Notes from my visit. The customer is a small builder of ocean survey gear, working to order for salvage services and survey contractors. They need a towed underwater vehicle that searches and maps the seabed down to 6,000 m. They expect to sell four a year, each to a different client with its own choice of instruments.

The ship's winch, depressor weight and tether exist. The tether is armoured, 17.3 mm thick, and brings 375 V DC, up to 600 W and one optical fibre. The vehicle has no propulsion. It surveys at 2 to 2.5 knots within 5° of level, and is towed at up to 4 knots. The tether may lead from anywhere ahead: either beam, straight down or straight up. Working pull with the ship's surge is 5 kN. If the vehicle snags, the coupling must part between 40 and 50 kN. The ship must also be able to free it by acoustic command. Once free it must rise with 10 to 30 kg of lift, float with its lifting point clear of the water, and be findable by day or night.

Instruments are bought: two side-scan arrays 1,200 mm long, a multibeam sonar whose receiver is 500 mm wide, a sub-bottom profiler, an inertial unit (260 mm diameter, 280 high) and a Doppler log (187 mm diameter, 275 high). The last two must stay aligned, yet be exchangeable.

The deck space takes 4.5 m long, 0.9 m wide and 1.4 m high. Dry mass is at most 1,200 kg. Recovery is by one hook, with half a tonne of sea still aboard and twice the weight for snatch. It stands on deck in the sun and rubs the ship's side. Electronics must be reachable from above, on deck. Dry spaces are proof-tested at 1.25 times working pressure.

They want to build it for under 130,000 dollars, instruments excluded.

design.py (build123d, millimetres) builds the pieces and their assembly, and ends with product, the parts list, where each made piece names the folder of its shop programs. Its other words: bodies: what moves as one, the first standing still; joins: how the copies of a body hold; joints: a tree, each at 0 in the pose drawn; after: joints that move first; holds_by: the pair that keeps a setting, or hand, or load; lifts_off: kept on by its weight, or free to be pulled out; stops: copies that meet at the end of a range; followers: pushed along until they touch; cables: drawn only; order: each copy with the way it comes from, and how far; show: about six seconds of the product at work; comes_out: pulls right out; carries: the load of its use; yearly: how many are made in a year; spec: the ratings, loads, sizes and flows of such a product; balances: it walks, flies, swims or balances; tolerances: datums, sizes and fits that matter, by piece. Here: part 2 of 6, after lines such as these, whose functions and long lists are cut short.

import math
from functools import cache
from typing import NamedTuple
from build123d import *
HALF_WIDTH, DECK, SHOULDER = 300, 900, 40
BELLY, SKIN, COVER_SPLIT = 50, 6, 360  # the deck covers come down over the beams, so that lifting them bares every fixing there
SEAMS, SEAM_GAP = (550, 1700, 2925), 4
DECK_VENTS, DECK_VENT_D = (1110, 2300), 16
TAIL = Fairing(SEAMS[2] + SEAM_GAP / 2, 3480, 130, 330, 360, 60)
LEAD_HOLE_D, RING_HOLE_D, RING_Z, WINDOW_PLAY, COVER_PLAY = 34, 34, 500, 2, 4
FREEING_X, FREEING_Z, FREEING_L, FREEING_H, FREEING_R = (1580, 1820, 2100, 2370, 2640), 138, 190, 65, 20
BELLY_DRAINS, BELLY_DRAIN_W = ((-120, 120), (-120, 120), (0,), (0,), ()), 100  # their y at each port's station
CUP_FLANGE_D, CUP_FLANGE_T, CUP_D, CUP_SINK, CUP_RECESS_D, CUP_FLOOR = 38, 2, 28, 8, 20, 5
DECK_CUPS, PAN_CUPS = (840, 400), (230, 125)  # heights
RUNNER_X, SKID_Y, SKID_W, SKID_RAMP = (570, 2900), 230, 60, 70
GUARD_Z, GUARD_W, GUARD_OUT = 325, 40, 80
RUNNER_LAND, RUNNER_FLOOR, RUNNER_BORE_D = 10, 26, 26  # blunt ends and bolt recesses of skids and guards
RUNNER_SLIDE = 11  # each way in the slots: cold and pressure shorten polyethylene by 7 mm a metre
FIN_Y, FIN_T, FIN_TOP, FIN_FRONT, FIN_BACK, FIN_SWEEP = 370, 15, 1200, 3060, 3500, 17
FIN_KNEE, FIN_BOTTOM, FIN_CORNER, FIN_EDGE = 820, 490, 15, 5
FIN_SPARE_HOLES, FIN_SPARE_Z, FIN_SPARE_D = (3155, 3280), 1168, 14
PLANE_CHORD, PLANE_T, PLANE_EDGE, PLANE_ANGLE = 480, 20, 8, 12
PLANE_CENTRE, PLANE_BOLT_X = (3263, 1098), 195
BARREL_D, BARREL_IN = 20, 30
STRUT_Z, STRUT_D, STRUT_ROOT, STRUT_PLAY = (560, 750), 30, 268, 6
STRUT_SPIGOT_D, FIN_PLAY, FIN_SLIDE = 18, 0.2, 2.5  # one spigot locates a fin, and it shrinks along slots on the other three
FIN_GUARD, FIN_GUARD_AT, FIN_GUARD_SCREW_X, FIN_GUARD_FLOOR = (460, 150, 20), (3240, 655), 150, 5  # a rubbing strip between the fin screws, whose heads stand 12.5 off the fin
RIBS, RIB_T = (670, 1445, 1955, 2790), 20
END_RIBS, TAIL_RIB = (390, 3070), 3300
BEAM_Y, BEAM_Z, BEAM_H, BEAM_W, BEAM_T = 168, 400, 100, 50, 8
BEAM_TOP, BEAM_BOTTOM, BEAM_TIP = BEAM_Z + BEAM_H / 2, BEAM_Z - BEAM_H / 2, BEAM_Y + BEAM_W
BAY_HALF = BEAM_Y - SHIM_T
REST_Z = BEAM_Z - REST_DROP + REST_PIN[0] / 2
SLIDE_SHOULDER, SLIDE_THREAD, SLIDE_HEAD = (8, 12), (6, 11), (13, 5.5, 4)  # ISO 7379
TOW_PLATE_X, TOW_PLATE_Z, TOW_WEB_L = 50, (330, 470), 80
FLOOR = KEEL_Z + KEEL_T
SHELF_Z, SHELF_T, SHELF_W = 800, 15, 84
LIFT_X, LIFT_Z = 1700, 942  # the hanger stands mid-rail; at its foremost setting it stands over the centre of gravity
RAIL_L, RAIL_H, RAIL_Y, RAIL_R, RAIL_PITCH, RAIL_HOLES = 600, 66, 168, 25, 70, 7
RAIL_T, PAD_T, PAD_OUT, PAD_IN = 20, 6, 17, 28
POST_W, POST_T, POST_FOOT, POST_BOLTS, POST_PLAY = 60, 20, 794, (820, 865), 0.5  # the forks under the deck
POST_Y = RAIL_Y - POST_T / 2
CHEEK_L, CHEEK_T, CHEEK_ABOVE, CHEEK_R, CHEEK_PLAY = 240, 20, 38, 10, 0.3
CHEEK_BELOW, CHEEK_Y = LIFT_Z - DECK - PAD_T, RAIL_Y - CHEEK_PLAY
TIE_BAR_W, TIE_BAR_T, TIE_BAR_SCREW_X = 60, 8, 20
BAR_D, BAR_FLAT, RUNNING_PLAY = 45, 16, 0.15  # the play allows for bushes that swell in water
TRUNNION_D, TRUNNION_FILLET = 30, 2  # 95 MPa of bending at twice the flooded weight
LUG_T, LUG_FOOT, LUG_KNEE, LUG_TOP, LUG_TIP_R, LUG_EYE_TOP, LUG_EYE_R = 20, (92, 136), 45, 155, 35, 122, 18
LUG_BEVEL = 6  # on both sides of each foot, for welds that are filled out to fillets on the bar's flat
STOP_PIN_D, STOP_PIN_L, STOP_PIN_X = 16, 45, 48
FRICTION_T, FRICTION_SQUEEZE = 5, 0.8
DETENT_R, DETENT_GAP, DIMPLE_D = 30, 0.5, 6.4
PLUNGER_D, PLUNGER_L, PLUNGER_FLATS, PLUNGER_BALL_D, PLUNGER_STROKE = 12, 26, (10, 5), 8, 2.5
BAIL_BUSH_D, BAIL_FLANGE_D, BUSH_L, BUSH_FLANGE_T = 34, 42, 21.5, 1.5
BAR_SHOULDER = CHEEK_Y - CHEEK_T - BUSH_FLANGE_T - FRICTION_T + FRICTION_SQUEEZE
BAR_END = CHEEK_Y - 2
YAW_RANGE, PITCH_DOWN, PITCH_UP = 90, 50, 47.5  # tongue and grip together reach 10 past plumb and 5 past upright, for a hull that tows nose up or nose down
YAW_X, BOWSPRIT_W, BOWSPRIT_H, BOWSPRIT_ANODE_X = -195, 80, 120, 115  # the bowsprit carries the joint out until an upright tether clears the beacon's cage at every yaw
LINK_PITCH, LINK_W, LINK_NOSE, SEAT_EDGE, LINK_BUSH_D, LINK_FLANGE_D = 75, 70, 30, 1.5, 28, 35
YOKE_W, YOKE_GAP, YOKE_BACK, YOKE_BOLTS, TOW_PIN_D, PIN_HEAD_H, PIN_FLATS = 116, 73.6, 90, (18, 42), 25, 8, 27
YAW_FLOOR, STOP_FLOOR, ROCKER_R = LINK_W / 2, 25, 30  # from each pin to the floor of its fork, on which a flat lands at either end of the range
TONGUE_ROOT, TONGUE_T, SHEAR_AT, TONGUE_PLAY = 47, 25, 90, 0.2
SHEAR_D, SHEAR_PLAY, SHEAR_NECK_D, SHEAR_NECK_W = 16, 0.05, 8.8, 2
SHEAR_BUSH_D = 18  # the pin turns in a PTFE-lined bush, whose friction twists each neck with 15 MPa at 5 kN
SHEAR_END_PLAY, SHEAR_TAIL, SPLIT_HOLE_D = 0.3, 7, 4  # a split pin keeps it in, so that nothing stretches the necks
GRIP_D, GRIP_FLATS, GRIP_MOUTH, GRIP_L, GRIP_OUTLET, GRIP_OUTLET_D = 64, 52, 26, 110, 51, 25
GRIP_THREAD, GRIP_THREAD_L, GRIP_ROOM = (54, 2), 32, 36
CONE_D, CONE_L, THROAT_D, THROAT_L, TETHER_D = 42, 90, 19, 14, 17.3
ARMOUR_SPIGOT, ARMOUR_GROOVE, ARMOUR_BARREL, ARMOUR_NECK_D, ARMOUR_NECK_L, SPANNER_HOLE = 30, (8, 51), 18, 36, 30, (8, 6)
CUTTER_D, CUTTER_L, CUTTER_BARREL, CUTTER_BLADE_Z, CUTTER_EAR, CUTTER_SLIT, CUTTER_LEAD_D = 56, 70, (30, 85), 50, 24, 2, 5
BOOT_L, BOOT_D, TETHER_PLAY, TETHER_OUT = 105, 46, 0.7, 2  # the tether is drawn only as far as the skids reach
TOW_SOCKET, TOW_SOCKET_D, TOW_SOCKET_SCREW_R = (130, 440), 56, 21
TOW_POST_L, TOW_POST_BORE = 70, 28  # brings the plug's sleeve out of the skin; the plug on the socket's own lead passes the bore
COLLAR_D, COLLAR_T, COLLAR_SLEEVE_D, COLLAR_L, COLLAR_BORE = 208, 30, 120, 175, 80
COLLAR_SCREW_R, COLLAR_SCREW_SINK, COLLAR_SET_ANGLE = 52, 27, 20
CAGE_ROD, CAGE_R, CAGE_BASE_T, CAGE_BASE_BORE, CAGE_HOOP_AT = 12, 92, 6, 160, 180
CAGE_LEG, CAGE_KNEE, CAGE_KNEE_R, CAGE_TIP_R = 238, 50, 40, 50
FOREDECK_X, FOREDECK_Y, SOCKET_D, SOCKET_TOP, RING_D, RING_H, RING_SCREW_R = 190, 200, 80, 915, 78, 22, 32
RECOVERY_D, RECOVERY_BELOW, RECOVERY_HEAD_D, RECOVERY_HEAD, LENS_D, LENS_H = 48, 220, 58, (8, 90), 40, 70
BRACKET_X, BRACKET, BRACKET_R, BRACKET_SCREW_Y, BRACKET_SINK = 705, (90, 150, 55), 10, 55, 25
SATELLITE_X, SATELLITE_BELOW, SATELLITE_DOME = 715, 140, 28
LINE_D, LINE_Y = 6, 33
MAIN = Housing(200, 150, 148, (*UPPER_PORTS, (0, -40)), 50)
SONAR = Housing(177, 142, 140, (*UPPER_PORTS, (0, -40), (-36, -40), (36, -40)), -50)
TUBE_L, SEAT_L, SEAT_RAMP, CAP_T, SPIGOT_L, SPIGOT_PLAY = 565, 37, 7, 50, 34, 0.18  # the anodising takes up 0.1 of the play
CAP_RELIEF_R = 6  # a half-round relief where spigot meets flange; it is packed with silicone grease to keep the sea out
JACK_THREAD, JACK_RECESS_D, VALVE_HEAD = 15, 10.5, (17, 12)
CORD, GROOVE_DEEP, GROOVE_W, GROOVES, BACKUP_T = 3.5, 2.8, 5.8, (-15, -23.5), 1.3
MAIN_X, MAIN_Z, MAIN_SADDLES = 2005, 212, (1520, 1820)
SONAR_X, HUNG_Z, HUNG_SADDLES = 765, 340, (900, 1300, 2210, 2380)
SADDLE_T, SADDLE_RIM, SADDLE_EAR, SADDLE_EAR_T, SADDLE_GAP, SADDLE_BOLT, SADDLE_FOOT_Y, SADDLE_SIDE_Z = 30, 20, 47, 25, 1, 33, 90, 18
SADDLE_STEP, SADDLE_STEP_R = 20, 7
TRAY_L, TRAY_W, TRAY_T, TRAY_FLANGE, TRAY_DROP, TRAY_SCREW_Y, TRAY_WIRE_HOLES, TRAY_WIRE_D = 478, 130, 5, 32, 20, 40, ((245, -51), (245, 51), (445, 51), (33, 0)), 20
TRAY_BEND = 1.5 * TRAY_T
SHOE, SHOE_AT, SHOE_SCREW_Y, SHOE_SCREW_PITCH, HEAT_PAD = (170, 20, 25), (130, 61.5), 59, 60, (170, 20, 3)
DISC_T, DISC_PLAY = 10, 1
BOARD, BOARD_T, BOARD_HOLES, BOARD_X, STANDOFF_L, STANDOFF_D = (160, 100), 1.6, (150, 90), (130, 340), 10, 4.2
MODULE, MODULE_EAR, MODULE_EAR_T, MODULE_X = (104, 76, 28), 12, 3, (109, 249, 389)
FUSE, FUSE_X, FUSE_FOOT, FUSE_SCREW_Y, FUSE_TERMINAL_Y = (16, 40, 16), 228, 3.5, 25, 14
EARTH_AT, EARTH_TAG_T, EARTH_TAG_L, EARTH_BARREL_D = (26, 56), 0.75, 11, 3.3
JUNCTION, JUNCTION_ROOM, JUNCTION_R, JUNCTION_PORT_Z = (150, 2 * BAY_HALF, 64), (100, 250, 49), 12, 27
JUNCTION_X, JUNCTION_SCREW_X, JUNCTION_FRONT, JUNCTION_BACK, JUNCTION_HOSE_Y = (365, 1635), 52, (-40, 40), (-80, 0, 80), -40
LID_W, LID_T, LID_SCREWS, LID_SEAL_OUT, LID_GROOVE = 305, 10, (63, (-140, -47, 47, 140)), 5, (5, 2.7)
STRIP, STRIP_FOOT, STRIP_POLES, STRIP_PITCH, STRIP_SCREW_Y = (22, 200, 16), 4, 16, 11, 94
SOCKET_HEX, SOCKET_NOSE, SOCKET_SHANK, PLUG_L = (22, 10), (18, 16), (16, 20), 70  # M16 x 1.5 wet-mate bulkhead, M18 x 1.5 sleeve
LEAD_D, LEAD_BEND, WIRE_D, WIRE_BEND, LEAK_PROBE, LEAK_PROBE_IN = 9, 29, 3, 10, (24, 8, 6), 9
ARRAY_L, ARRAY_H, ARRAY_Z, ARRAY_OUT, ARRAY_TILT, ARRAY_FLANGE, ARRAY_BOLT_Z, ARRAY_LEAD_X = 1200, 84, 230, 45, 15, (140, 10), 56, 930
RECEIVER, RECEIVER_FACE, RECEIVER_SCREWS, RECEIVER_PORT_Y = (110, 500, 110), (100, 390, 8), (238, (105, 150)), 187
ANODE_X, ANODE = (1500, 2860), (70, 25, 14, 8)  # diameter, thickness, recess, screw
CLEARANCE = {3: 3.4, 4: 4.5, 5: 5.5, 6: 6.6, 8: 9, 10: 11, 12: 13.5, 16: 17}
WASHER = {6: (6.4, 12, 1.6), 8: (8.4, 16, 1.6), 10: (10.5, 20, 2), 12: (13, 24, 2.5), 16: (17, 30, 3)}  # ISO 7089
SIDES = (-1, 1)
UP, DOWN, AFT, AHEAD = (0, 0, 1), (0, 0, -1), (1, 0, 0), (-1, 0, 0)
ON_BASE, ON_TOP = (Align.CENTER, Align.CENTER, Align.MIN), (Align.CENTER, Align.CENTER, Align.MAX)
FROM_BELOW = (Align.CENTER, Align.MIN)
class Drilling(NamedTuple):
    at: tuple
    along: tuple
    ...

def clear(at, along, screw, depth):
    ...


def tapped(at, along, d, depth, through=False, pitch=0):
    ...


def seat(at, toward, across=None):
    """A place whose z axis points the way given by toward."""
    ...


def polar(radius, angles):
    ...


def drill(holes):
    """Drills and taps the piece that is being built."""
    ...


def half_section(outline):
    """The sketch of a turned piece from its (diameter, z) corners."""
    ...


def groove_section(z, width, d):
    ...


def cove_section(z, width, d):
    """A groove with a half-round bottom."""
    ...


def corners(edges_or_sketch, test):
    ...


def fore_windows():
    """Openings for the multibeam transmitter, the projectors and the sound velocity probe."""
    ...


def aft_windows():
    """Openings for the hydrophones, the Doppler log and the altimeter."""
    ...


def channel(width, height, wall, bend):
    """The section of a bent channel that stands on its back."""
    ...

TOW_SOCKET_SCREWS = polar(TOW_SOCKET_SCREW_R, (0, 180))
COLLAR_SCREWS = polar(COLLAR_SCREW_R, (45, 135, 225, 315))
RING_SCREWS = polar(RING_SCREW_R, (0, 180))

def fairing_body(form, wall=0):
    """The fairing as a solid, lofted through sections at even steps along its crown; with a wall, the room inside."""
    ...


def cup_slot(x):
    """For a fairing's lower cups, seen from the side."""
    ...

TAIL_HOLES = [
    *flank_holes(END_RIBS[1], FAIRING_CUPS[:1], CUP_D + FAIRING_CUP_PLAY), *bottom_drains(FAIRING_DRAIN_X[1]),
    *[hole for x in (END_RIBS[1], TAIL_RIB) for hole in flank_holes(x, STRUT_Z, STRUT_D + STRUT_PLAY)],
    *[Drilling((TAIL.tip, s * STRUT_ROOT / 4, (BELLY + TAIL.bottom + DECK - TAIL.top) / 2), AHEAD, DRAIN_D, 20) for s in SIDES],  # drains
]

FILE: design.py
@cache
def make_tail_fairing():
    with BuildPart() as tail:
        add(fairing_body(TAIL))
        add(fairing_body(TAIL, SKIN), mode=Mode.SUBTRACT)
        extrude(cup_slot(END_RIBS[1]), HALF_WIDTH, both=True, mode=Mode.SUBTRACT)
        drill(TAIL_HOLES)
    return tail.part


class Cover(NamedTuple):
    """A sheet bent to a channel. It is built lying on its back, and heights are taken from the back's outer face."""
    x: tuple
    height: float
    back_holes: Sketch
    flank_holes: list  # x, height, diameter
    ports: tuple = ()  # x and height of the freeing ports


def cover_span(section):
    return SEAMS[section] + SEAM_GAP / 2, SEAMS[section + 1] - SEAM_GAP / 2


def deck_cover(section):
    with BuildSketch() as holes:
        with Locations((DECK_VENTS[section], 0)):
            Circle(DECK_VENT_D / 2)
        with Locations(*[(RIBS[1 + section], s * POST_Y) for s in SIDES]):
            RectangleRounded(POST_W + COVER_PLAY, POST_T + COVER_PLAY, 3)
        if section == 0:
            with Locations((SATELLITE_X, 0)):
                Circle(RECOVERY_D / 2 + WINDOW_PLAY)
            with Locations(*[(RIBS[0], s * BRACKET_SCREW_Y) for s in SIDES]):
                Circle((6 + COVER_PLAY) / 2)
    cups = [(x, DECK - z, CUP_D + COVER_PLAY) for x in RIBS[2 * section:2 * section + 2] for z in DECK_CUPS]
    return Cover(cover_span(section), DECK - COVER_SPLIT - SEAM_GAP / 2, holes.sketch, [*cups, (RIBS[3 * section], DECK - RING_Z, RING_HOLE_D)])


PAN_CUP_POINTS = [(x, PAN_CUPS[0]) for x in RIBS[::3]] + [(x, PAN_CUPS[1]) for x in RIBS]  # amidships the arrays hold the pans' upper edges


def belly_pan(section):
    ribs, lift_rib = RIBS[2 * section:2 * section + 2], RIBS[1 + section]
    stations = {x: drains for x, drains in zip(FREEING_X, BELLY_DRAINS) if SEAMS[section] < x < SEAMS[section + 1]}
    with BuildSketch() as holes:
        add(aft_windows() if section else fore_windows())
        with Locations(*[(x, s * SKID_Y) for x in ribs for s in SIDES]):
            Circle((10 + COVER_PLAY) / 2)
        with Locations(*[(x, y) for x, drains in stations.items() for y in drains]):
            RectangleRounded(FREEING_L, BELLY_DRAIN_W, FREEING_R)
        if section == 0:  # the multibeam receiver's face, open to the seam
            with Locations((RIBS[0] - RIB_T / 2 - RECEIVER[0], 0)):
                RectangleRounded(2 * RECEIVER[0], RECEIVER_FACE[1] + 2 * WINDOW_PLAY, 10)
    flank = [(x, z, CUP_D + COVER_PLAY) for x, z in PAN_CUP_POINTS if x in ribs] + [(lift_rib, ARRAY_Z + s * ARRAY_BOLT_Z, 10 + COVER_PLAY) for s in SIDES]
    flank += [(x, GUARD_Z, 10 + COVER_PLAY) for x in ribs] + [(ARRAY_LEAD_X, ARRAY_Z, LEAD_HOLE_D)] * (section == 0)
    return Cover(cover_span(section), COVER_SPLIT - SEAM_GAP / 2 - BELLY, holes.sketch, [(x, z - BELLY, d) for x, z, d in flank], tuple((x, FREEING_Z - BELLY) for x in stations))


def bent_cover(cover):
    with BuildPart() as sheet:
        extrude(Plane.YZ.offset(cover.x[0]) * channel(2 * HALF_WIDTH, cover.height, SKIN, SHOULDER - SKIN), cover.x[1] - cover.x[0], AFT)
        extrude(cover.back_holes, SKIN, UP, mode=Mode.SUBTRACT)
        drill([Drilling((x, s * HALF_WIDTH, z), (0, -s, 0), d, SKIN) for x, z, d in cover.flank_holes for s in SIDES])
        if cover.ports:
            with BuildSketch(Plane.XZ) as ports:
                with Locations(*cover.ports):
                    RectangleRounded(FREEING_L, FREEING_H, FREEING_R)
            extrude(ports.sketch, HALF_WIDTH, both=True, mode=Mode.SUBTRACT)
    return sheet.part


@cache
def make_fore_deck_cover():
    return bent_cover(deck_cover(0))


@cache
def make_aft_deck_cover():
    return bent_cover(deck_cover(1))


@cache
def make_fore_belly_pan():
    return bent_cover(belly_pan(0))


@cache
def make_aft_belly_pan():
    return bent_cover(belly_pan(1))


CUP_BOTTOM = -SKIN - CUP_SINK
CUP_OUTSIDE = [(CUP_D - 1.6, CUP_BOTTOM), (CUP_D, CUP_BOTTOM + 0.8), (CUP_D, 0), (CUP_FLANGE_D, 0), (CUP_FLANGE_D, CUP_FLANGE_T)]
CUP_RECESS = [(CUP_RECESS_D + 2, CUP_FLANGE_T), (CUP_RECESS_D, CUP_FLANGE_T - 1), (CUP_RECESS_D, CUP_BOTTOM + CUP_FLOOR), (CLEARANCE[8], CUP_BOTTOM + CUP_FLOOR)]


@cache
def make_screw_cup():
    """Seats on a rib and holds a cover under its flange, with the screw's head sunk in it."""
    with BuildPart() as cup:
        revolve(half_section([*CUP_OUTSIDE, *CUP_RECESS, (CLEARANCE[8], CUP_BOTTOM)]), Axis.Z)
    return cup.part


RUNNER_PINNED, RUNNER_SLOTS = RIBS[1], (RIBS[0], *RIBS[2:])


def runner_slot(x, width):
    with BuildSketch() as slot:
        with Locations((x, 0)):
            SlotCenterToCenter(2 * RUNNER_SLIDE, width)
    return slot.sketch


def runner(width, out):
    """A rubbing strip with ramped ends. It lies on the hull at z = 0; one screw locates it, and it slides under the others."""
    start, end = RUNNER_X
    with BuildPart() as strip:
        with BuildSketch(Plane.XZ) as side:
            Polygon((start, 0), (end, 0), (end, RUNNER_LAND), (end - SKID_RAMP, out), (start + SKID_RAMP, out), (start, RUNNER_LAND), align=None)
            fillet(side.vertices().group_by(Axis.Y)[-1], SHOULDER)
        extrude(amount=width / 2, both=True)
        with Locations((RUNNER_PINNED, 0, out)):
            CounterBoreHole(CLEARANCE[10] / 2, RUNNER_BORE_D / 2, out - RUNNER_FLOOR)
        for x in RUNNER_SLOTS:
            extrude(runner_slot(x, CLEARANCE[10]), RUNNER_FLOOR, UP, mode=Mode.SUBTRACT)
            extrude(Pos(0, 0, RUNNER_FLOOR) * runner_slot(x, RUNNER_BORE_D), out, UP, mode=Mode.SUBTRACT)
    return strip.part


@cache
def make_skid():
    return runner(SKID_W, BELLY)


@cache
def make_array_guard():
    return runner(GUARD_W, GUARD_OUT)


# ================================================================ tail
PLANE = Pos(PLANE_CENTRE[0], 0, PLANE_CENTRE[1]) * Rot(0, -PLANE_ANGLE, 0)
PLANE_BOLTS = [(PLANE * Pos(s * PLANE_BOLT_X, 0, 0)).position for s in SIDES]
FIN_PLANE_HOLES = [clear((p.X, p.Z, FIN_T / 2), DOWN, 8, FIN_T) for p in PLANE_BOLTS]
FIN_LOCATOR, *FIN_SLIDERS = [Vector(x, z) for x in (END_RIBS[1], TAIL_RIB) for z in STRUT_Z[::-1]]
FIN_HOLES = [
    *FIN_PLANE_HOLES, Drilling((FIN_LOCATOR.X, FIN_LOCATOR.Y, FIN_T / 2), DOWN, STRUT_SPIGOT_D + FIN_PLAY, FIN_T),
    *[Drilling((x, FIN_SPARE_Z, FIN_T / 2), DOWN, FIN_SPARE_D, FIN_T) for x in FIN_SPARE_HOLES],
    *[clear((FIN_GUARD_AT[0] + s * FIN_GUARD_SCREW_X, FIN_GUARD_AT[1], FIN_T / 2), DOWN, 10, FIN_T) for s in SIDES],
]


def fin_slot(centre):
    """It points at the spigot that locates the fin."""
    with BuildSketch() as slot:
        SlotCenterPoint(centre, centre + (FIN_LOCATOR - centre).normalized() * FIN_SLIDE, STRUT_SPIGOT_D + FIN_PLAY)
    return slot.sketch


def fin_profile():
    sweep = math.tan(math.radians(FIN_SWEEP))
    knee = FIN_FRONT - (FIN_TOP - FIN_KNEE) * sweep
    with BuildSketch() as profile:
        Polygon((FIN_BACK, FIN_BOTTOM), (FIN_BACK, FIN_TOP), (FIN_FRONT, FIN_TOP), (knee, FIN_KNEE), (knee + (FIN_KNEE - FIN_BOTTOM) * sweep / 2, FIN_BOTTOM), align=None)
        fillet(profile.vertices(), FIN_CORNER)
    return profile.sketch


@cache
def make_fin():
    with BuildPart() as fin:
        extrude(fin_profile(), FIN_T / 2, both=True)
        fillet(fin.edges().filter_by(Plane.XY), FIN_EDGE)
        for centre in FIN_SLIDERS:
            extrude(fin_slot(centre), FIN_T / 2, both=True, mode=Mode.SUBTRACT)
        drill(FIN_HOLES)
    return fin.part


@cache
def make_fin_guard():
    """Of the fin's own plastic, so that the two shrink alike."""
    with BuildPart() as guard:
        Box(*FIN_GUARD, align=ON_BASE)
        chamfer(guard.edges().group_by(Axis.Z)[-1], 3)
        with Locations(*[(s * FIN_GUARD_SCREW_X, 0, FIN_GUARD[2]) for s in SIDES]):
            CounterBoreHole(CLEARANCE[10] / 2, RUNNER_BORE_D / 2, FIN_GUARD[2] - FIN_GUARD_FLOOR)
    return guard.part


BARRELS = [(a * PLANE_BOLT_X, s * (FIN_Y - BARREL_IN)) for s in SIDES for a in SIDES]
PLANE_EDGE_HOLES = [Drilling((x, math.copysign(FIN_Y, y), 0), (0, -math.copysign(1, y), 0), CLEARANCE[8], BARREL_IN + BARREL_D, False) for x, y in BARRELS]


@cache
def make_tail_plane():
    with BuildPart() as plane:
        Box(PLANE_CHORD, 2 * FIN_Y, PLANE_T)
        fillet(plane.edges().filter_by(Axis.Y), PLANE_EDGE)
        with Locations(*BARRELS):
            Hole(BARREL_D / 2)
        drill(PLANE_EDGE_HOLES)
    return plane.part


def chamfered_round(d, start, end, edge=1):
    """The outside of a plain round piece with both ends chamfered."""
    return [(d - 2 * edge, start), (d, start + edge), (d, end - edge), (d - 2 * edge, end)]


def sleeve(outside, bore):
    return half_section([(bore, outside[0][1]), *outside, (bore, outside[-1][1])])


BARREL_OUTSIDE = chamfered_round(BARREL_D - 0.2, -PLANE_T / 2, PLANE_T / 2)
BARREL_HOLE = [tapped((0, BARREL_D / 2, 0), (0, -1, 0), 8, BARREL_D, True)]


@cache
def make_barrel_nut():
    with BuildPart() as nut:
        revolve(sleeve(BARREL_OUTSIDE, 0), Axis.Z)
        drill(BARREL_HOLE)
    return nut.part


STRUT_L = FIN_Y + FIN_T - STRUT_ROOT
STRUT_OUTSIDE = [*chamfered_round(STRUT_D, 0, STRUT_L - FIN_T), (STRUT_SPIGOT_D, STRUT_L - FIN_T), (STRUT_SPIGOT_D, STRUT_L - 0.5), (STRUT_SPIGOT_D - 1, STRUT_L)]


@cache
def make_fin_strut():
    """Its spigot passes through the fin, so that the screw clamps steel alone and the fin lies between shoulder and washer."""
    with BuildPart() as strut:
        revolve(sleeve(STRUT_OUTSIDE, CLEARANCE[10]), Axis.Z)
    return strut.part


# ================================================================ lift fitting
RAIL_END_HOLES = [clear((x - LIFT_X, RAIL_T, 0), (0, -1, 0), 16, RAIL_T) for x in RIBS[1:3]]
RAIL_ROW = [clear(((k - RAIL_HOLES // 2) * RAIL_PITCH, RAIL_T, 0), (0, -1, 0), 16, RAIL_T) for k in range(RAIL_HOLES)]


@cache
def make_lift_rail():
    with BuildPart() as rail:
        with BuildSketch(Plane.XZ):
            with Locations((0, -CHEEK_BELOW)):
                RectangleRounded(RAIL_L, RAIL_H, RAIL_R, align=FROM_BELOW)
        extrude(amount=-RAIL_T)
        drill([*RAIL_END_HOLES, *RAIL_ROW])
    return rail.part


@cache
def make_rail_pad():
    """Keeps the steel off the deck; the hanger slides on its inner edge."""
    with BuildPart() as pad:
        with BuildSketch():
            with Locations((0, -PAD_IN)):
                RectangleRounded(RAIL_L, PAD_IN + RAIL_T + PAD_OUT, 10, align=FROM_BELOW)
            with Locations(*[(x - LIFT_X, -POST_T / 2) for x in RIBS[1:3]]):
                Rectangle(POST_W + COVER_PLAY, POST_T + 1, mode=Mode.SUBTRACT)
        extrude(amount=PAD_T)
    return pad.part


POST_CROSS = [clear((-POST_W / 2, 0, z - LIFT_Z), AFT, 10, POST_W) for z in POST_BOLTS]
POST_HOLES = [*POST_CROSS, tapped((0, POST_T / 2, 0), (0, -1, 0), 16, POST_T, True)]


@cache
def make_lift_post():
    """Forks over a rib, and stops the hanger."""
    with BuildPart() as post:
        with BuildSketch(Plane.XZ):
            Circle(POST_W / 2)
            Rectangle(POST_W, LIFT_Z - POST_FOOT, align=(Align.CENTER, Align.MAX))
            with Locations((0, DECK - SKIN - LIFT_Z)):
                Rectangle(RIB_T + 2 * POST_PLAY, LIFT_Z - POST_FOOT, align=(Align.CENTER, Align.MAX), mode=Mode.SUBTRACT)
            with Locations((0, POST_FOOT - LIFT_Z)):  # lead-in
                RegularPolygon(RIB_T / 2 + 2, 4, mode=Mode.SUBTRACT)
        extrude(amount=POST_T / 2, both=True)
        drill(POST_HOLES)
    return post.part


STOP_PIN_AT = (STOP_PIN_X, -(LUG_T + STOP_PIN_D) / 2)
CHEEK_BOLTS = [tapped((k * RAIL_PITCH / 2, 0, 0), UP, 16, CHEEK_T, True) for k in (-3, -2, 2, 3)]  # the outer pair gives the half steps
CHEEK_TIE = [tapped((s * TIE_BAR_SCREW_X, TIE_BAR_T - CHEEK_BELOW, CHEEK_T / 2), (0, 1, 0), 6, 14) for s in SIDES]
CHEEK_SEAT, CHEEK_STOP = (Drilling((x, y, 0), UP, d, CHEEK_T, reamed=True) for x, y, d in ((0, 0, BAIL_BUSH_D), (*STOP_PIN_AT, STOP_PIN_D)))
CHEEK_DIMPLE = Drilling((0, DETENT_R, CHEEK_T), DOWN, 3, 3, False, countersink=DIMPLE_D)


@cache
def make_hanger_cheek():
    with BuildPart() as cheek:
        with BuildSketch():
            with Locations((0, -CHEEK_BELOW)):
                RectangleRounded(CHEEK_L, CHEEK_BELOW + CHEEK_ABOVE, CHEEK_R, align=FROM_BELOW)
                Rectangle(TIE_BAR_W + 1, TIE_BAR_T, align=FROM_BELOW, mode=Mode.SUBTRACT)
        extrude(amount=CHEEK_T)
        drill([CHEEK_SEAT, CHEEK_STOP, CHEEK_DIMPLE, *CHEEK_BOLTS, *CHEEK_TIE])
    return cheek.part


TIE_BAR_HOLES = [Drilling((a * TIE_BAR_SCREW_X, s * (CHEEK_Y - CHEEK_T / 2), 0), UP, CLEARANCE[6], TIE_BAR_T, countersink=13.5) for s in SIDES for a in SIDES]


@cache
def make_hanger_tie():
    with BuildPart() as tie:
        with BuildSketch():
            RectangleRounded(TIE_BAR_W, 2 * CHEEK_Y, 3)
        extrude(amount=TIE_BAR_T)
        drill(TIE_BAR_HOLES)
    return tie.part


BAR_SEAT = 2 * LUG_FOOT[1] + 1
TRUNNION = [(TRUNNION_D - RUNNING_PLAY - 2, BAR_END), (TRUNNION_D - RUNNING_PLAY, BAR_END - 1), (TRUNNION_D - RUNNING_PLAY, BAR_SHOULDER), (BAR_D - 2, BAR_SHOULDER), (BAR_D, BAR_SHOULDER - 1)]


@cache
def make_cross_bar():
    with BuildPart() as bar:
        revolve(sleeve([(d, -z) for d, z in TRUNNION] + TRUNNION[::-1], 0), Axis.Z)
        roots = bar.edges().filter_by(GeomType.CIRCLE).filter_by(lambda edge: edge.radius < TRUNNION_D / 2).filter_by_position(Axis.Z, -BAR_SHOULDER - 1, BAR_SHOULDER + 1)
        fillet(roots, TRUNNION_FILLET)
        with Locations((0, BAR_FLAT, 0)):  # the lug's seat
            Box(BAR_D, BAR_D, BAR_SEAT, align=(Align.CENTER, Align.MIN, Align.CENTER), mode=Mode.SUBTRACT)
    return bar.part


PLUNGER_NOSE = CHEEK_Y - CHEEK_T - DETENT_GAP
LUG_PLUNGERS = [tapped((s * LUG_FOOT[1], DETENT_R, 0), (-s, 0, 0), PLUNGER_D, 18) for s in SIDES]


def lug_profile():
    with BuildSketch() as profile:
        with BuildLine():
            crown = CenterArc((0, LUG_TOP - LUG_TIP_R), LUG_TIP_R, 50, 80)
            eye = CenterArc((0, LUG_EYE_TOP - LUG_EYE_R), LUG_EYE_R, 45, 90)
            for s, end in ((1, 0), (-1, 1)):
                Polyline(crown @ end, (s * LUG_FOOT[1], LUG_KNEE), (s * LUG_FOOT[1], BAR_FLAT), (s * LUG_FOOT[0], BAR_FLAT), (s * LUG_FOOT[0], 2 * BAR_FLAT), eye @ end)
        make_face()
    return profile.sketch


@cache
def make_lift_lug():
    with BuildPart() as lug:
        extrude(lug_profile(), LUG_T / 2, both=True)
        chamfer(lug.edges().filter_by(Axis.X).group_by(Axis.Y)[0], LUG_BEVEL)
        drill(LUG_PLUNGERS)
    return lug.part


def flat_ring(bore, d, thickness):
    with BuildPart() as ring:
        Cylinder(d / 2, thickness, align=ON_BASE)
        Hole(bore / 2)
    return ring.part

@cache
def make_friction_washer():
    return flat_ring(TRUNNION_D + 2 * TRUNNION_FILLET, BAIL_FLANGE_D, FRICTION_T)


# ================================================================ tow joint
BOWSPRIT_L = TOW_PLATE_X - YAW_X - YOKE_BACK
YOKE_POINTS = [(a * YOKE_BOLTS[0], b * YOKE_BOLTS[1]) for a in SIDES for b in SIDES]
YOKE_HOLES = [tapped((YOKE_BACK, y, z), AHEAD, 16, 26) for y, z in YOKE_POINTS]
BOWSPRIT_HOLES = [clear((0, y, z), AHEAD, 16, BOWSPRIT_L) for y, z in YOKE_POINTS]
BOWSPRIT_ANODE = tapped((-BOWSPRIT_ANODE_X, 0, BOWSPRIT_H / 2), DOWN, ANODE[3], 12)


@cache
def make_bowsprit():
    """Clamped between tow plate and fixed yoke by the yoke's four screws. Its ends and its anode's seat are left bare of paint."""
    with BuildPart() as bar:
        Box(BOWSPRIT_L, BOWSPRIT_W, BOWSPRIT_H, align=(Align.MAX, Align.CENTER, Align.CENTER))
        drill([*BOWSPRIT_HOLES, BOWSPRIT_ANODE])
    return bar.part


def fork_profile(back):
    with BuildSketch() as profile:
        Circle(LINK_W / 2)
        Rectangle(back, LINK_W, align=(Align.MIN, Align.CENTER))
    return profile.sketch


def fork(back, floor):
    """A yoke about its pin, which lies along z; it opens toward -x."""
    with BuildPart(mode=Mode.PRIVATE) as yoke:
        extrude(fork_profile(back), YOKE_W / 2, both=True)
        with Locations((floor, 0, 0)):
            Box(2 * LINK_W, LINK_W, YOKE_GAP, align=(Align.MAX, Align.CENTER, Align.CENTER), mode=Mode.SUBTRACT)
        Hole(TOW_PIN_D / 2)
    return yoke.part


def rocker(length):
    """An end that pitches in a fork, seen along its pin: a round nose between the two flats that stop it."""
    down, up, half = math.radians(PITCH_DOWN), math.radians(PITCH_UP), LINK_W / 2
    low, high = [(STOP_FLOOR - half * math.sin(turn)) / math.cos(turn) for turn in (down, up)]
    reach = STOP_FLOOR / math.sin(down + up)
    tip = (reach * (math.sin(down) + math.sin(up)), reach * (math.cos(down) - math.cos(up)))  # where the two flats would meet
    with BuildSketch() as end:
        Polygon((-length, -half), (low, -half), tip, (high, half), (-length, half), align=None)
        fillet(end.vertices().group_by(Axis.X)[-1], ROCKER_R)
    return end.sketch


def yaw_end(length):
    """The link's end in the fixed yoke, seen along its pin. Its round nose clears the fork's floor, on which its side lands after a quarter turn."""
    with BuildSketch() as end:
        with Locations((LINK_NOSE - LINK_W / 2, 0)):
            Circle(LINK_W / 2)
            Rectangle(length, LINK_W, align=(Align.MAX, Align.CENTER))
    return end.sketch


@cache
def make_fixed_yoke():
    with BuildPart() as yoke:
        add(fork(YOKE_BACK, YAW_FLOOR))
        drill(YOKE_HOLES)
    return yoke.part


def tongue_profile():
    return Pos(SHEAR_AT, 0) * rocker(SHEAR_AT - TONGUE_ROOT)


SHEAR_SEAT = Drilling((SHEAR_AT, 0, TONGUE_T / 2), DOWN, SHEAR_BUSH_D, TONGUE_T, reamed=True)


@cache
def make_tongue_yoke():
    with BuildPart() as yoke:
        add(fork(TONGUE_ROOT, STOP_FLOOR))
        extrude(tongue_profile(), TONGUE_T / 2, both=True)
        drill([SHEAR_SEAT])
    return yoke.part


PITCH_END = Pos(-LINK_PITCH, 0, 0) * Rot(0, 0, 180) * Rot(90, 0, 0)


@cache
def make_tow_link():
    with BuildPart() as link:
        extrude(yaw_end(2 * LINK_PITCH), LINK_W / 2, both=True)
        extrude(PITCH_END * rocker(2 * LINK_PITCH), LINK_W / 2, both=True, mode=Mode.INTERSECT)
        with Locations(Location(), PITCH_END):
            Hole(LINK_BUSH_D / 2)
        chamfer(link.edges().filter_by(GeomType.CIRCLE).filter_by(lambda edge: edge.radius < LINK_BUSH_D), SEAT_EDGE)
    return link.part


def pin_head(d):
    return [(d + 8, 0), (d + 8, PIN_HEAD_H - 1), (d + 6, PIN_HEAD_H)]


# Pins are listed from the tip up, and their heads bear at z = 0. The yoke pin's nut draws on 0.2 before its shoulder seats.
YOKE_SHANK, YOKE_SHOULDER, YOKE_TIP = TOW_PIN_D - RUNNING_PLAY, 0.2 - YOKE_W, -YOKE_W - 26
YOKE_PIN = [(13, YOKE_TIP), (16, YOKE_TIP + 1.5), (16, YOKE_SHOULDER), (YOKE_SHANK - 2, YOKE_SHOULDER), (YOKE_SHANK, YOKE_SHOULDER + 1), (YOKE_SHANK, 0), *pin_head(TOW_PIN_D)]
YOKE_PIN_RELIEF = (YOKE_SHOULDER - 3, 3, 13)  # lower edge, width, diameter
SHEAR_SHANK, SPLIT_AT = SHEAR_D - SHEAR_PLAY, -GRIP_FLATS - WASHER[16][2] - SHEAR_END_PLAY - SPLIT_HOLE_D / 2
SHEAR_PIN = [(SHEAR_SHANK - 3, SPLIT_AT - SHEAR_TAIL), (SHEAR_SHANK, SPLIT_AT - SHEAR_TAIL + 1.5), (SHEAR_SHANK, 0), *pin_head(SHEAR_D)]
SHEAR_NECKS = [((s * TONGUE_T - GRIP_FLATS - SHEAR_NECK_W) / 2, SHEAR_NECK_W, SHEAR_NECK_D) for s in SIDES]
SPLIT_HOLE = Drilling((0, SHEAR_D / 2, SPLIT_AT), (0, -1, 0), SPLIT_HOLE_D, SHEAR_D)


@cache
def make_yoke_pin():
    with BuildPart() as pin:
        revolve(sleeve(YOKE_PIN, 0), Axis.Z)
        revolve(groove_section(*YOKE_PIN_RELIEF), Axis.Z, mode=Mode.SUBTRACT)
        with Locations(*[(0, s * PIN_FLATS, 0) for s in SIDES]):  # spanner flats
            Box(2 * PIN_FLATS, PIN_FLATS, PIN_HEAD_H, align=ON_BASE, mode=Mode.SUBTRACT)
    return pin.part


@cache
def make_shear_pin():
    with BuildPart() as pin:
        revolve(sleeve(SHEAR_PIN, 0), Axis.Z)
        for neck in SHEAR_NECKS:
            revolve(cove_section(*neck), Axis.Z, mode=Mode.SUBTRACT)
        drill([SPLIT_HOLE])
    return pin.part


GRIP_OUTSIDE = chamfered_round(GRIP_D, -GRIP_MOUTH, GRIP_L)
GRIP_CORE_D = GRIP_THREAD[0] - GRIP_THREAD[1]
GRIP_INSIDE = [(GRIP_THREAD[0], GRIP_L), (GRIP_THREAD[0], GRIP_L - GRIP_THREAD_L), (GRIP_CORE_D, GRIP_L - GRIP_THREAD_L), (GRIP_CORE_D, GRIP_L - GRIP_ROOM)]
# The tether's core leaves the potted cone along the axis and bends out through the side; its plug and the cutter's lead are spliced on afterwards.
GRIP_CORE_HOLE = Drilling((0, 0, GRIP_L), DOWN, GRIP_OUTLET_D, GRIP_L - GRIP_OUTLET + 10, False)
GRIP_SIDE_HOLES = [Drilling((0, s * GRIP_D / 2, GRIP_OUTLET), (0, -s, 0), d, GRIP_D / 2) for s, d in zip(SIDES, (CUTTER_LEAD_D + 3, GRIP_OUTLET_D - 1))]
GRIP_SET = tapped((GRIP_D / 2, 0, GRIP_L - ARMOUR_GROOVE[0] / 2), AHEAD, 5, (GRIP_D - GRIP_CORE_D) / 2, True)


@cache
def make_cable_grip():
    with BuildPart() as grip:
        revolve(half_section([(0, -GRIP_MOUTH), *GRIP_OUTSIDE, *GRIP_INSIDE, (0, GRIP_L - GRIP_ROOM)]), Axis.Z)
        with Locations((0, 0, STOP_FLOOR)):
            Box(GRIP_D, TONGUE_T + 2 * TONGUE_PLAY, GRIP_D, align=ON_TOP, mode=Mode.SUBTRACT)
            with Locations(*[(0, s * (GRIP_FLATS + GRIP_D) / 2, 0) for s in SIDES]):
                Box(GRIP_D, GRIP_D, GRIP_D, align=ON_TOP, mode=Mode.SUBTRACT)
        with Locations(Rot(90, 0, 0)):
            Hole(SHEAR_D / 2)
        drill([GRIP_CORE_HOLE, *GRIP_SIDE_HOLES, GRIP_SET])
    return grip.part


# The armour socket's shoulder seats on the grip at z = 0.
ARMOUR_L = CONE_L + THROAT_L - ARMOUR_SPIGOT
ARMOUR_THREAD_END = [(GRIP_THREAD[0] - 3, -ARMOUR_SPIGOT), (GRIP_THREAD[0], 1.5 - ARMOUR_SPIGOT), (GRIP_THREAD[0], 0), (GRIP_D - 2, 0), (GRIP_D, 1)]
ARMOUR_NECK_END = [(GRIP_D, ARMOUR_BARREL), (ARMOUR_NECK_D, ARMOUR_L - ARMOUR_NECK_L), (ARMOUR_NECK_D, ARMOUR_L - 1), (ARMOUR_NECK_D - 2, ARMOUR_L)]
ARMOUR_CONE = [(CONE_D, -ARMOUR_SPIGOT), (THROAT_D, CONE_L - ARMOUR_SPIGOT)]
ARMOUR_RELIEF = (-ARMOUR_GROOVE[0], *ARMOUR_GROOVE)  # it also takes the set screw's tip
ARMOUR_SPANNER = [Drilling((s * GRIP_D / 2, 0, ARMOUR_BARREL / 2), (-s, 0, 0), *SPANNER_HOLE, False) for s in SIDES]


@cache
def make_armour_socket():
    with BuildPart() as socket:
        revolve(half_section([*ARMOUR_THREAD_END, *ARMOUR_NECK_END, (THROAT_D, ARMOUR_L), *ARMOUR_CONE[::-1]]), Axis.Z)
        revolve(groove_section(*ARMOUR_RELIEF), Axis.Z, mode=Mode.SUBTRACT)
        drill(ARMOUR_SPANNER)
    return socket.part


@cache
def make_socket_resin():
    with BuildPart() as cone:
        revolve(sleeve(ARMOUR_CONE, TETHER_D + 0.2), Axis.Z)
    return cone.part


CUTTER_EAR_X = CUTTER_D / 2 + CUTTER_EAR / 4
CUTTER_THREAD = tapped((CUTTER_EAR_X, -CUTTER_SLIT / 2, CUTTER_EAR / 2), (0, -1, 0), 6, (CUTTER_EAR - CUTTER_SLIT) / 2, True)
CUTTER_CLEAR = clear((CUTTER_EAR_X, CUTTER_EAR / 2, CUTTER_EAR / 2), (0, -1, 0), 6, CUTTER_EAR / 2)


@cache
def make_cable_cutter():
    """Its slit collar clamps on the armour socket's neck, the cartridge's barrel lies across the tether, and its own neck takes the bend restrictor."""
    bore, tip = TETHER_D + TETHER_PLAY, CUTTER_L + ARMOUR_NECK_L
    outside = [*chamfered_round(CUTTER_D, 0, CUTTER_L), (ARMOUR_NECK_D, CUTTER_L), (ARMOUR_NECK_D, tip - 1), (ARMOUR_NECK_D - 2, tip)]
    with BuildPart() as cutter:
        revolve(half_section([(ARMOUR_NECK_D, 0), *outside, (bore, tip), (bore, ARMOUR_NECK_L), (ARMOUR_NECK_D, ARMOUR_NECK_L)]), Axis.Z)
        with Locations(seat((-CUTTER_BARREL[1], 0, CUTTER_BLADE_Z), AFT)):
            Cylinder(CUTTER_BARREL[0] / 2, CUTTER_BARREL[1] - bore, align=ON_BASE)
        with Locations((CUTTER_EAR_X, 0, 0)):
            Box(CUTTER_EAR, CUTTER_EAR, CUTTER_EAR, align=ON_BASE)
            Box(CUTTER_D, CUTTER_SLIT, ARMOUR_NECK_L - CUTTER_SLIT, align=ON_BASE, mode=Mode.SUBTRACT)
        drill([CUTTER_THREAD, CUTTER_CLEAR])
    return cutter.part


@cache
def make_bend_restrictor():
    neck, bore = (ARMOUR_NECK_D, ARMOUR_NECK_L), TETHER_D + TETHER_PLAY
    with BuildPart() as boot:
        revolve(half_section([(neck[0], 0), (BOOT_D, 0), (BOOT_D, neck[1] + 10), (TETHER_D + 7, BOOT_L), (bore, BOOT_L), (bore, neck[1]), neck]), Axis.Z)
    return boot.part


TOW_POST_OUTSIDE = chamfered_round(TOW_SOCKET_D, -TOW_POST_L, 0)
TOW_POST_HOLES = [clear((x, y, 0), DOWN, 6, TOW_POST_L) for x, y in TOW_SOCKET_SCREWS]


@cache
def make_socket_post():
    with BuildPart() as post:
        revolve(sleeve(TOW_POST_OUTSIDE, TOW_POST_BORE), Axis.Z)
        drill(TOW_POST_HOLES)
    return post.part


# ================================================================ beacon mounts
COLLAR_OUTSIDE = [(COLLAR_SLEEVE_D - 2, -COLLAR_L), (COLLAR_SLEEVE_D, 1 - COLLAR_L), (COLLAR_SLEEVE_D, -COLLAR_T), *chamfered_round(COLLAR_D, -COLLAR_T, 0, 2)]
COLLAR_INSIDE = [(COLLAR_BORE + 2, 0), (COLLAR_BORE, -1), (COLLAR_BORE, -COLLAR_L)]
CAGE_SCREWS, CAGE_FEET = polar(CAGE_R, (0, 90, 180, 270)), polar(CAGE_R, (45, 135, 225, 315))
COLLAR_CAGE = [tapped((x, y, 0), DOWN, 6, 16) for x, y in CAGE_SCREWS]
COLLAR_THROUGH = [clear((x, y, -COLLAR_SCREW_SINK), DOWN, 8, COLLAR_L - COLLAR_SCREW_SINK) for x, y in COLLAR_SCREWS]
COLLAR_RECESS_D, SET_SCREW_L = 17, 20
COLLAR_SET_WAYS = [Vector(x, y, 0) for x, y in polar(1, (COLLAR_SET_ANGLE, 180 - COLLAR_SET_ANGLE))]
COLLAR_SET = [tapped(tuple(way * (COLLAR_BORE / 2 + 24) - (0, 0, COLLAR_T / 2)), tuple(-way), 8, 26, True) for way in COLLAR_SET_WAYS]
COLLAR_SET_ACCESS = [Drilling(tuple(way * COLLAR_D / 2 - (0, 0, COLLAR_T / 2)), tuple(-way), CLEARANCE[8], (COLLAR_D - COLLAR_BORE) / 2 - 24, False) for way in COLLAR_SET_WAYS]


@cache
def make_beacon_collar():
    """Of metal, so that its long screws stay tight at depth. Its foot and the stem under it are bare of paint, and the frame's anodes protect it."""
    with BuildPart() as collar:
        revolve(half_section([*COLLAR_OUTSIDE, *COLLAR_INSIDE]), Axis.Z)
        with Locations(*COLLAR_SCREWS):
            Cylinder(COLLAR_RECESS_D / 2, COLLAR_SCREW_SINK, align=ON_TOP, mode=Mode.SUBTRACT)
        drill([*COLLAR_CAGE, *COLLAR_THROUGH, *COLLAR_SET_ACCESS, *COLLAR_SET])
    return collar.part


@cache
def make_cage_base():
    with BuildPart() as base:
        with BuildSketch():
            Circle(COLLAR_D / 2)
            Circle(CAGE_BASE_BORE / 2, mode=Mode.SUBTRACT)
            with Locations(*CAGE_SCREWS):
                Circle(CLEARANCE[6] / 2, mode=Mode.SUBTRACT)
            with Locations(*CAGE_FEET):
                Circle(CAGE_ROD / 2 + 0.15, mode=Mode.SUBTRACT)
        extrude(amount=CAGE_BASE_T)
    return base.part


CAGE_SLANT = (CAGE_R - CAGE_KNEE_R * (1 - math.cos(math.radians(CAGE_KNEE))) - CAGE_TIP_R * math.cos(math.radians(CAGE_KNEE))) / math.sin(math.radians(CAGE_KNEE))


def arch(leg):
    with BuildPart() as rod:
        with BuildLine(Plane.XZ) as path:
            run = Line((CAGE_R, 0), (CAGE_R, leg))
            for radius, angle, straight in ((CAGE_KNEE_R, CAGE_KNEE, CAGE_SLANT), (CAGE_TIP_R, 180 - 2 * CAGE_KNEE, CAGE_SLANT), (CAGE_KNEE_R, CAGE_KNEE, leg)):
                bend = JernArc(run @ 1, run % 1, radius, angle)
                run = Line(bend @ 1, bend @ 1 + (bend % 1) * straight)
        with BuildSketch():
            with Locations((CAGE_R, 0)):
                Circle(CAGE_ROD / 2)
        sweep(path=path.line)
    return rod.part


@cache
def make_outer_arch():
    return arch(CAGE_LEG)


@cache
def make_inner_arch():
    return arch(CAGE_LEG - CAGE_ROD)


@cache
def make_cage_hoop():
    with BuildPart() as hoop:
        Torus(CAGE_R + CAGE_ROD, CAGE_ROD / 2)
    return hoop.part


RECOVERY_BORE = RECOVERY_D + 0.5
SOCKET_OUTSIDE, RING_OUTSIDE = chamfered_round(SOCKET_D, SHELF_Z - SOCKET_TOP, 0, 2), chamfered_round(RING_D, 0, RING_H)
SOCKET_HOLES = [clear((x, y, 0), DOWN, 8, SOCKET_TOP - SHELF_Z) for x, y in RING_SCREWS]
RING_THROUGH = [clear((x, y, RING_H), DOWN, 6, RING_H) for x, y in RING_SCREWS]
RING_SET = tapped((0, RING_D / 2, RING_H / 2), (0, -1, 0), 5, (RING_D - RECOVERY_BORE) / 2 + 1, True)


@cache
def make_beacon_socket():
    with BuildPart() as socket:
        revolve(sleeve(SOCKET_OUTSIDE, RECOVERY_BORE), Axis.Z)
        drill(SOCKET_HOLES)
    return socket.part


@cache
def make_beacon_ring():
    with BuildPart() as ring:
        revolve(sleeve(RING_OUTSIDE, RECOVERY_BORE), Axis.Z)
        drill([*RING_THROUGH, RING_SET])
    return ring.part


BRACKET_BORE_X = SATELLITE_X - BRACKET_X
BRACKET_RECESS_D = 13
BRACKET_SCREWS = [clear((RIBS[0] - BRACKET_X, s * BRACKET_SCREW_Y, BRACKET[2] - BRACKET_SINK), DOWN, 6, BRACKET[2] - BRACKET_SINK) for s in SIDES]
BRACKET_SET = tapped((BRACKET[0] / 2, 0, BRACKET[2] / 2), AHEAD, 5, BRACKET[0] / 2 - BRACKET_BORE_X - RECOVERY_BORE / 2 + 1, True)
BRACKET_LINES = [Drilling((-BRACKET[0] / 2, s * LINE_Y, LINE_D + 2), AFT, LINE_D + 1, BRACKET[0]) for s in SIDES]


def bracket_profile():
    with BuildSketch() as profile:
        RectangleRounded(*BRACKET[:2], BRACKET_R)
    return profile.sketch


@cache
def make_deck_bracket():
    with BuildPart() as bracket:
        extrude(bracket_profile(), BRACKET[2])
        with Locations((BRACKET_BORE_X, 0)):
            Hole(RECOVERY_BORE / 2)
        with Locations(*[hole.at for hole in BRACKET_SCREWS]):
            Cylinder(BRACKET_RECESS_D / 2, BRACKET_SINK, align=ON_BASE, mode=Mode.SUBTRACT)
        drill([*BRACKET_SCREWS, BRACKET_SET, *BRACKET_LINES])
    return bracket.part


# ================================================================ pressure housings
def cap_screws(housing, angles=(45, 135, 225, 315)):
    return polar((housing.d + housing.bore) / 4, angles)


def seal_seat(housing):
    """The bore at a tube's end, from its mouth in, with a 15 degree lead-in for the O-rings."""
    return [(housing.bore + 1.6, 0), (housing.bore, -3), (housing.bore, -SEAT_L), (housing.room, -SEAT_L - SEAT_RAMP)]


def tube_holes(housing):
    return [tapped((x, y, z), way, 6, 17) for z, way in ((0, DOWN), (-TUBE_L, UP)) for x, y in cap_screws(housing)]


FAR_END = Pos(0, 0, -TUBE_L) * Rot(180, 0, 0)


def tube(housing):
    near = [*seal_seat(housing)[::-1], (housing.d - 2, 0), (housing.d, -1)]
    with BuildPart() as wall:
        revolve(half_section(near + [(d, -TUBE_L - z) for d, z in near[::-1]]), Axis.Z)
        drill(tube_holes(housing))
    return wall.part


def cap_outside(housing):
    spigot = housing.bore - SPIGOT_PLAY
    return [(spigot - 3, -SPIGOT_L), (spigot, 2.5 - SPIGOT_L), (spigot, 0), *chamfered_round(housing.d, 0, CAP_T)]


def cap_grooves(housing):
    return [(z - GROOVE_W, GROOVE_W, housing.bore - 2 * GROOVE_DEEP) for z in GROOVES]


def cap_relief(housing):
    return -2 * CAP_RELIEF_R, 2 * CAP_RELIEF_R, housing.bore - SPIGOT_PLAY - 2 * CAP_RELIEF_R


def cap_anode(housing):
    return tapped((0, housing.anode, CAP_T), DOWN, ANODE[3], 12)


def cap_holes(housing, ports):
    """For a cap's screws and two jacking screws, and for its sockets and tray or, without any, the relief valve and the anode."""
    holes = [clear((x, y, CAP_T), DOWN, 6, CAP_T) for x, y in cap_screws(housing)]
    for x, y in cap_screws(housing, (0, 180)):
        holes += [Drilling((x, y, CAP_T), DOWN, JACK_RECESS_D, CAP_T - JACK_THREAD, False), tapped((x, y, 0), UP, 6, JACK_THREAD, True)]
    for x, y in ports or [(0, 0)]:
        holes += [tapped((x, y, CAP_T), DOWN, SOCKET_SHANK[0] if ports else 12, SOCKET_SHANK[1] + 3 if ports else 15, pitch=1.5), Drilling((x, y, CAP_T), DOWN, 10 if ports else 8, CAP_T + SPIGOT_L)]
    return holes + ([tapped((s * TRAY_SCREW_Y, 0, -SPIGOT_L), UP, 5, 11) for s in SIDES] if ports else [cap_anode(housing)])


def cap(housing, ports=()):
    with BuildPart() as plug:
        revolve(sleeve(cap_outside(housing), 0), Axis.Z)
        revolve(cove_section(*cap_relief(housing)), Axis.Z, mode=Mode.SUBTRACT)
        for groove in cap_grooves(housing):
            revolve(groove_section(*groove), Axis.Z, mode=Mode.SUBTRACT)
        drill(cap_holes(housing, ports))
    return plug.part


@cache
def make_main_tube():
    return tube(MAIN)


@cache
def make_main_socket_cap():
    return cap(MAIN, MAIN.ports)


@cache
def make_main_blind_cap():
    return cap(MAIN)


@cache
def make_sonar_tube():
    return tube(SONAR)


@cache
def make_sonar_socket_cap():
    return cap(SONAR, SONAR.ports)


@cache
def make_sonar_blind_cap():
    return cap(SONAR)


BOARD_SCREWS = [(a * BOARD_HOLES[0] / 2, b * BOARD_HOLES[1] / 2) for a in SIDES for b in SIDES]
MODULE_SCREW_X = (MODULE[0] + MODULE_EAR) / 2
TRAY_STANDOFFS = [Drilling((at + x, y, 0), UP, STANDOFF_D, TRAY_T, reamed=True) for at in BOARD_X for x, y in BOARD_SCREWS]
TRAY_MODULES = [tapped((at + s * MODULE_SCREW_X, 0, 0), UP, 4, TRAY_T, True) for at in MODULE_X for s in SIDES]
TRAY_CAP = [clear((TRAY_T, s * TRAY_SCREW_Y, TRAY_DROP), AHEAD, 5, TRAY_T) for s in SIDES]
TRAY_DISC = [tapped((TRAY_L, s * TRAY_SCREW_Y, TRAY_DROP), AHEAD, 5, TRAY_T, True) for s in SIDES]
TRAY_FUSE = [tapped((FUSE_X, s * FUSE_SCREW_Y, TRAY_T), DOWN, 4, TRAY_T, True) for s in SIDES]
TRAY_EARTH = tapped((*EARTH_AT, TRAY_T), DOWN, 4, TRAY_T, True)
SHOE_SCREWS = [k * SHOE_SCREW_PITCH for k in (-1, 0, 1)]
TRAY_SHOES = [clear((SHOE_AT[0] + x, s * SHOE_SCREW_Y, 0), UP, 4, TRAY_T) for s in SIDES for x in SHOE_SCREWS]
TRAY_HOLES = [*TRAY_STANDOFFS, *TRAY_MODULES, *TRAY_CAP, *TRAY_DISC, *TRAY_FUSE, *TRAY_SHOES, TRAY_EARTH]


def tray_windows():
    with BuildSketch() as windows:
        with Locations(*TRAY_WIRE_HOLES):
            Circle(TRAY_WIRE_D / 2)
    return windows.sketch


@cache
def make_electronics_tray():
    """Carries the modules' heat to the cap and, in the main housing, to the heat shoes."""
    with BuildPart() as tray:
        extrude(Pos(TRAY_L / 2, 0, 0) * (Plane.XZ * channel(TRAY_L, TRAY_FLANGE, TRAY_T, TRAY_BEND)), TRAY_W / 2, both=True)
        extrude(tray_windows(), TRAY_T, UP, mode=Mode.SUBTRACT)
        drill(TRAY_HOLES)
    return tray.part


SHOE_HOLES = [tapped((x, SHOE_SCREW_Y - SHOE_AT[1], 0), UP, 4, 13) for x in SHOE_SCREWS]


@cache
def make_heat_shoe():
    """Stands on the tray's edge beside the converter and presses a gap pad against the tube: 65 W warm the tray by about 28 K."""
    with BuildPart() as shoe:
        Box(*SHOE, align=ON_BASE)
        drill(SHOE_HOLES)
    return shoe.part


DISC_HOLES = [clear((s * TRAY_SCREW_Y, 0, DISC_T), DOWN, 5, DISC_T) for s in SIDES]
PROBE_SCREW_X = LEAK_PROBE[0] / 3


def disc_probe(housing):
    return tapped((PROBE_SCREW_X, housing.room / 2 - LEAK_PROBE_IN, 0), UP, 3, DISC_T, True)


def guide_disc(housing):
    """Carries the tray's far end in the bore, and the leak probe at its lowest point."""
    with BuildPart() as disc:
        with BuildSketch():
            Circle((housing.room - DISC_PLAY) / 2)
            with Locations(*[(0, s * TRAY_SCREW_Y) for s in SIDES]):
                SlotOverall(64, 30, mode=Mode.SUBTRACT)
        extrude(amount=DISC_T)
        drill([*DISC_HOLES, disc_probe(housing)])
    return disc.part


@cache
def make_main_guide_disc():
    return guide_disc(MAIN)


@cache
def make_sonar_guide_disc():
    return guide_disc(SONAR)


def bare_board():
    with BuildPart() as board:
        Box(*BOARD, BOARD_T, align=ON_BASE)
        with Locations(*BOARD_SCREWS):
            Hole(1.6)
    return board.part


@cache
def make_power_board():
    return bare_board()


@cache
def make_trigger_board():
    return bare_board()


@cache
def make_channel_board():
    return bare_board()


# Saddles lie flat, with the housing's axis at the origin and their own half toward +y.
def saddle_bolts(housing):
    return [s * (housing.d / 2 + SADDLE_BOLT) for s in SIDES]


def saddle_cap_holes(housing):
    return [clear((x, SADDLE_GAP + SADDLE_EAR_T, 0), (0, -1, 0), 10, SADDLE_EAR_T) for x in saddle_bolts(housing)]


def saddle_holes(housing):
    return [tapped((x, SADDLE_GAP, 0), (0, 1, 0), 10, 26) for x in saddle_bolts(housing)]


SADDLE_FEET = [tapped((s * SADDLE_FOOT_Y, MAIN_Z - FLOOR, 0), (0, -1, 0), 10, 25) for s in SIDES]
SADDLE_SIDES = [tapped((s * BAY_HALF, BEAM_Z - HUNG_Z + a * SADDLE_SIDE_Z, 0), (-s, 0, 0), 8, 24) for s in SIDES for a in SIDES]


def saddle_cap(housing):
    with BuildPart() as strap:
        with BuildSketch() as profile:
            Circle(housing.d / 2 + SADDLE_RIM)
            Rectangle(housing.d + 2 * SADDLE_EAR, 2 * (SADDLE_GAP + SADDLE_EAR_T))
            fillet(corners(profile, lambda v: abs(v.X) < housing.d / 2 + SADDLE_RIM and v.Y > SADDLE_GAP), 7)
            with Locations((0, SADDLE_GAP)):
                Rectangle(2 * housing.d, housing.d, align=FROM_BELOW, mode=Mode.INTERSECT)
            Circle(housing.d / 2, mode=Mode.SUBTRACT)
        extrude(amount=SADDLE_T / 2, both=True)
        drill(saddle_cap_holes(housing))
    return strap.part


def saddle(housing, width, height, fixing, step=0):
    with BuildPart() as block:
        with BuildSketch():
            with Locations((0, SADDLE_GAP)):
                RectangleRounded(width, height - SADDLE_GAP, 3, align=FROM_BELOW)
            Circle(housing.d / 2, mode=Mode.SUBTRACT)
            if step:  # the shoulders that lie on the rest pins
                with Locations(*[(s * width / 2, 0) for s in SIDES]):
                    RectangleRounded(2 * SADDLE_STEP, 2 * step, SADDLE_STEP_R, mode=Mode.SUBTRACT)
        extrude(amount=SADDLE_T / 2, both=True)
        drill([*saddle_holes(housing), *fixing])
    return block.part


@cache
def make_floor_saddle():
    return saddle(MAIN, MAIN.d + 2 * SADDLE_EAR, MAIN_Z - FLOOR, SADDLE_FEET)


@cache
def make_floor_saddle_cap():
    return saddle_cap(MAIN)


@cache
def make_beam_saddle():
    return saddle(SONAR, 2 * BAY_HALF, BEAM_TOP - 2 - HUNG_Z, SADDLE_SIDES, REST_Z - HUNG_Z)


@cache
def make_beam_saddle_cap():
    return saddle_cap(SONAR)


# ================================================================ junction boxes, cradle and clamps
JUNCTION_FLOOR = JUNCTION[2] - JUNCTION_ROOM[2]
JUNCTION_WALL = (JUNCTION[0] - JUNCTION_ROOM[0]) / 2
JUNCTION_PORTS = [tapped((s * JUNCTION[0] / 2, y, JUNCTION_PORT_Z), (-s, 0, 0), SOCKET_SHANK[0], JUNCTION_WALL, True, 1.5) for s, row in ((-1, JUNCTION_FRONT), (1, JUNCTION_BACK)) for y in row]
JUNCTION_FILL = [tapped((-JUNCTION[0] / 2, 0, JUNCTION_PORT_Z), AFT, 12, JUNCTION_WALL, True, 1.5)]
JUNCTION_HOSE = tapped((JUNCTION[0] / 2, JUNCTION_HOSE_Y, JUNCTION_PORT_Z), AHEAD, 12, JUNCTION_WALL, True, 1.5)
JUNCTION_FIXED = [tapped((a * JUNCTION_SCREW_X, JUNCTION[1] / 2, BEAM_Z - REST_Z), (0, -1, 0), 8, 24) for a in SIDES]
JUNCTION_SLIDING = [tapped((a * JUNCTION_SCREW_X, -JUNCTION[1] / 2, BEAM_Z - REST_Z), (0, 1, 0), SLIDE_THREAD[0], SLIDE_THREAD[1] + 3) for a in SIDES]
JUNCTION_SIDES = [*JUNCTION_FIXED, *JUNCTION_SLIDING]
LID_POINTS = [(s * LID_SCREWS[0], y) for s in SIDES for y in LID_SCREWS[1]] + [(0, s * LID_SCREWS[1][-1]) for s in SIDES]
LID_BLEED = [tapped((0, 0, LID_T), DOWN, 12, LID_T, True, 1.5)]
LID_HOLES = [*LID_BLEED, *[clear((x, y, LID_T), DOWN, 6, LID_T) for x, y in LID_POINTS]]
JUNCTION_LID = [tapped((x, y, JUNCTION[2]), DOWN, 6, 18) for x, y in LID_POINTS]
JUNCTION_STRIP = [tapped((0, s * STRIP_SCREW_Y, JUNCTION_FLOOR), DOWN, 4, 9) for s in SIDES]
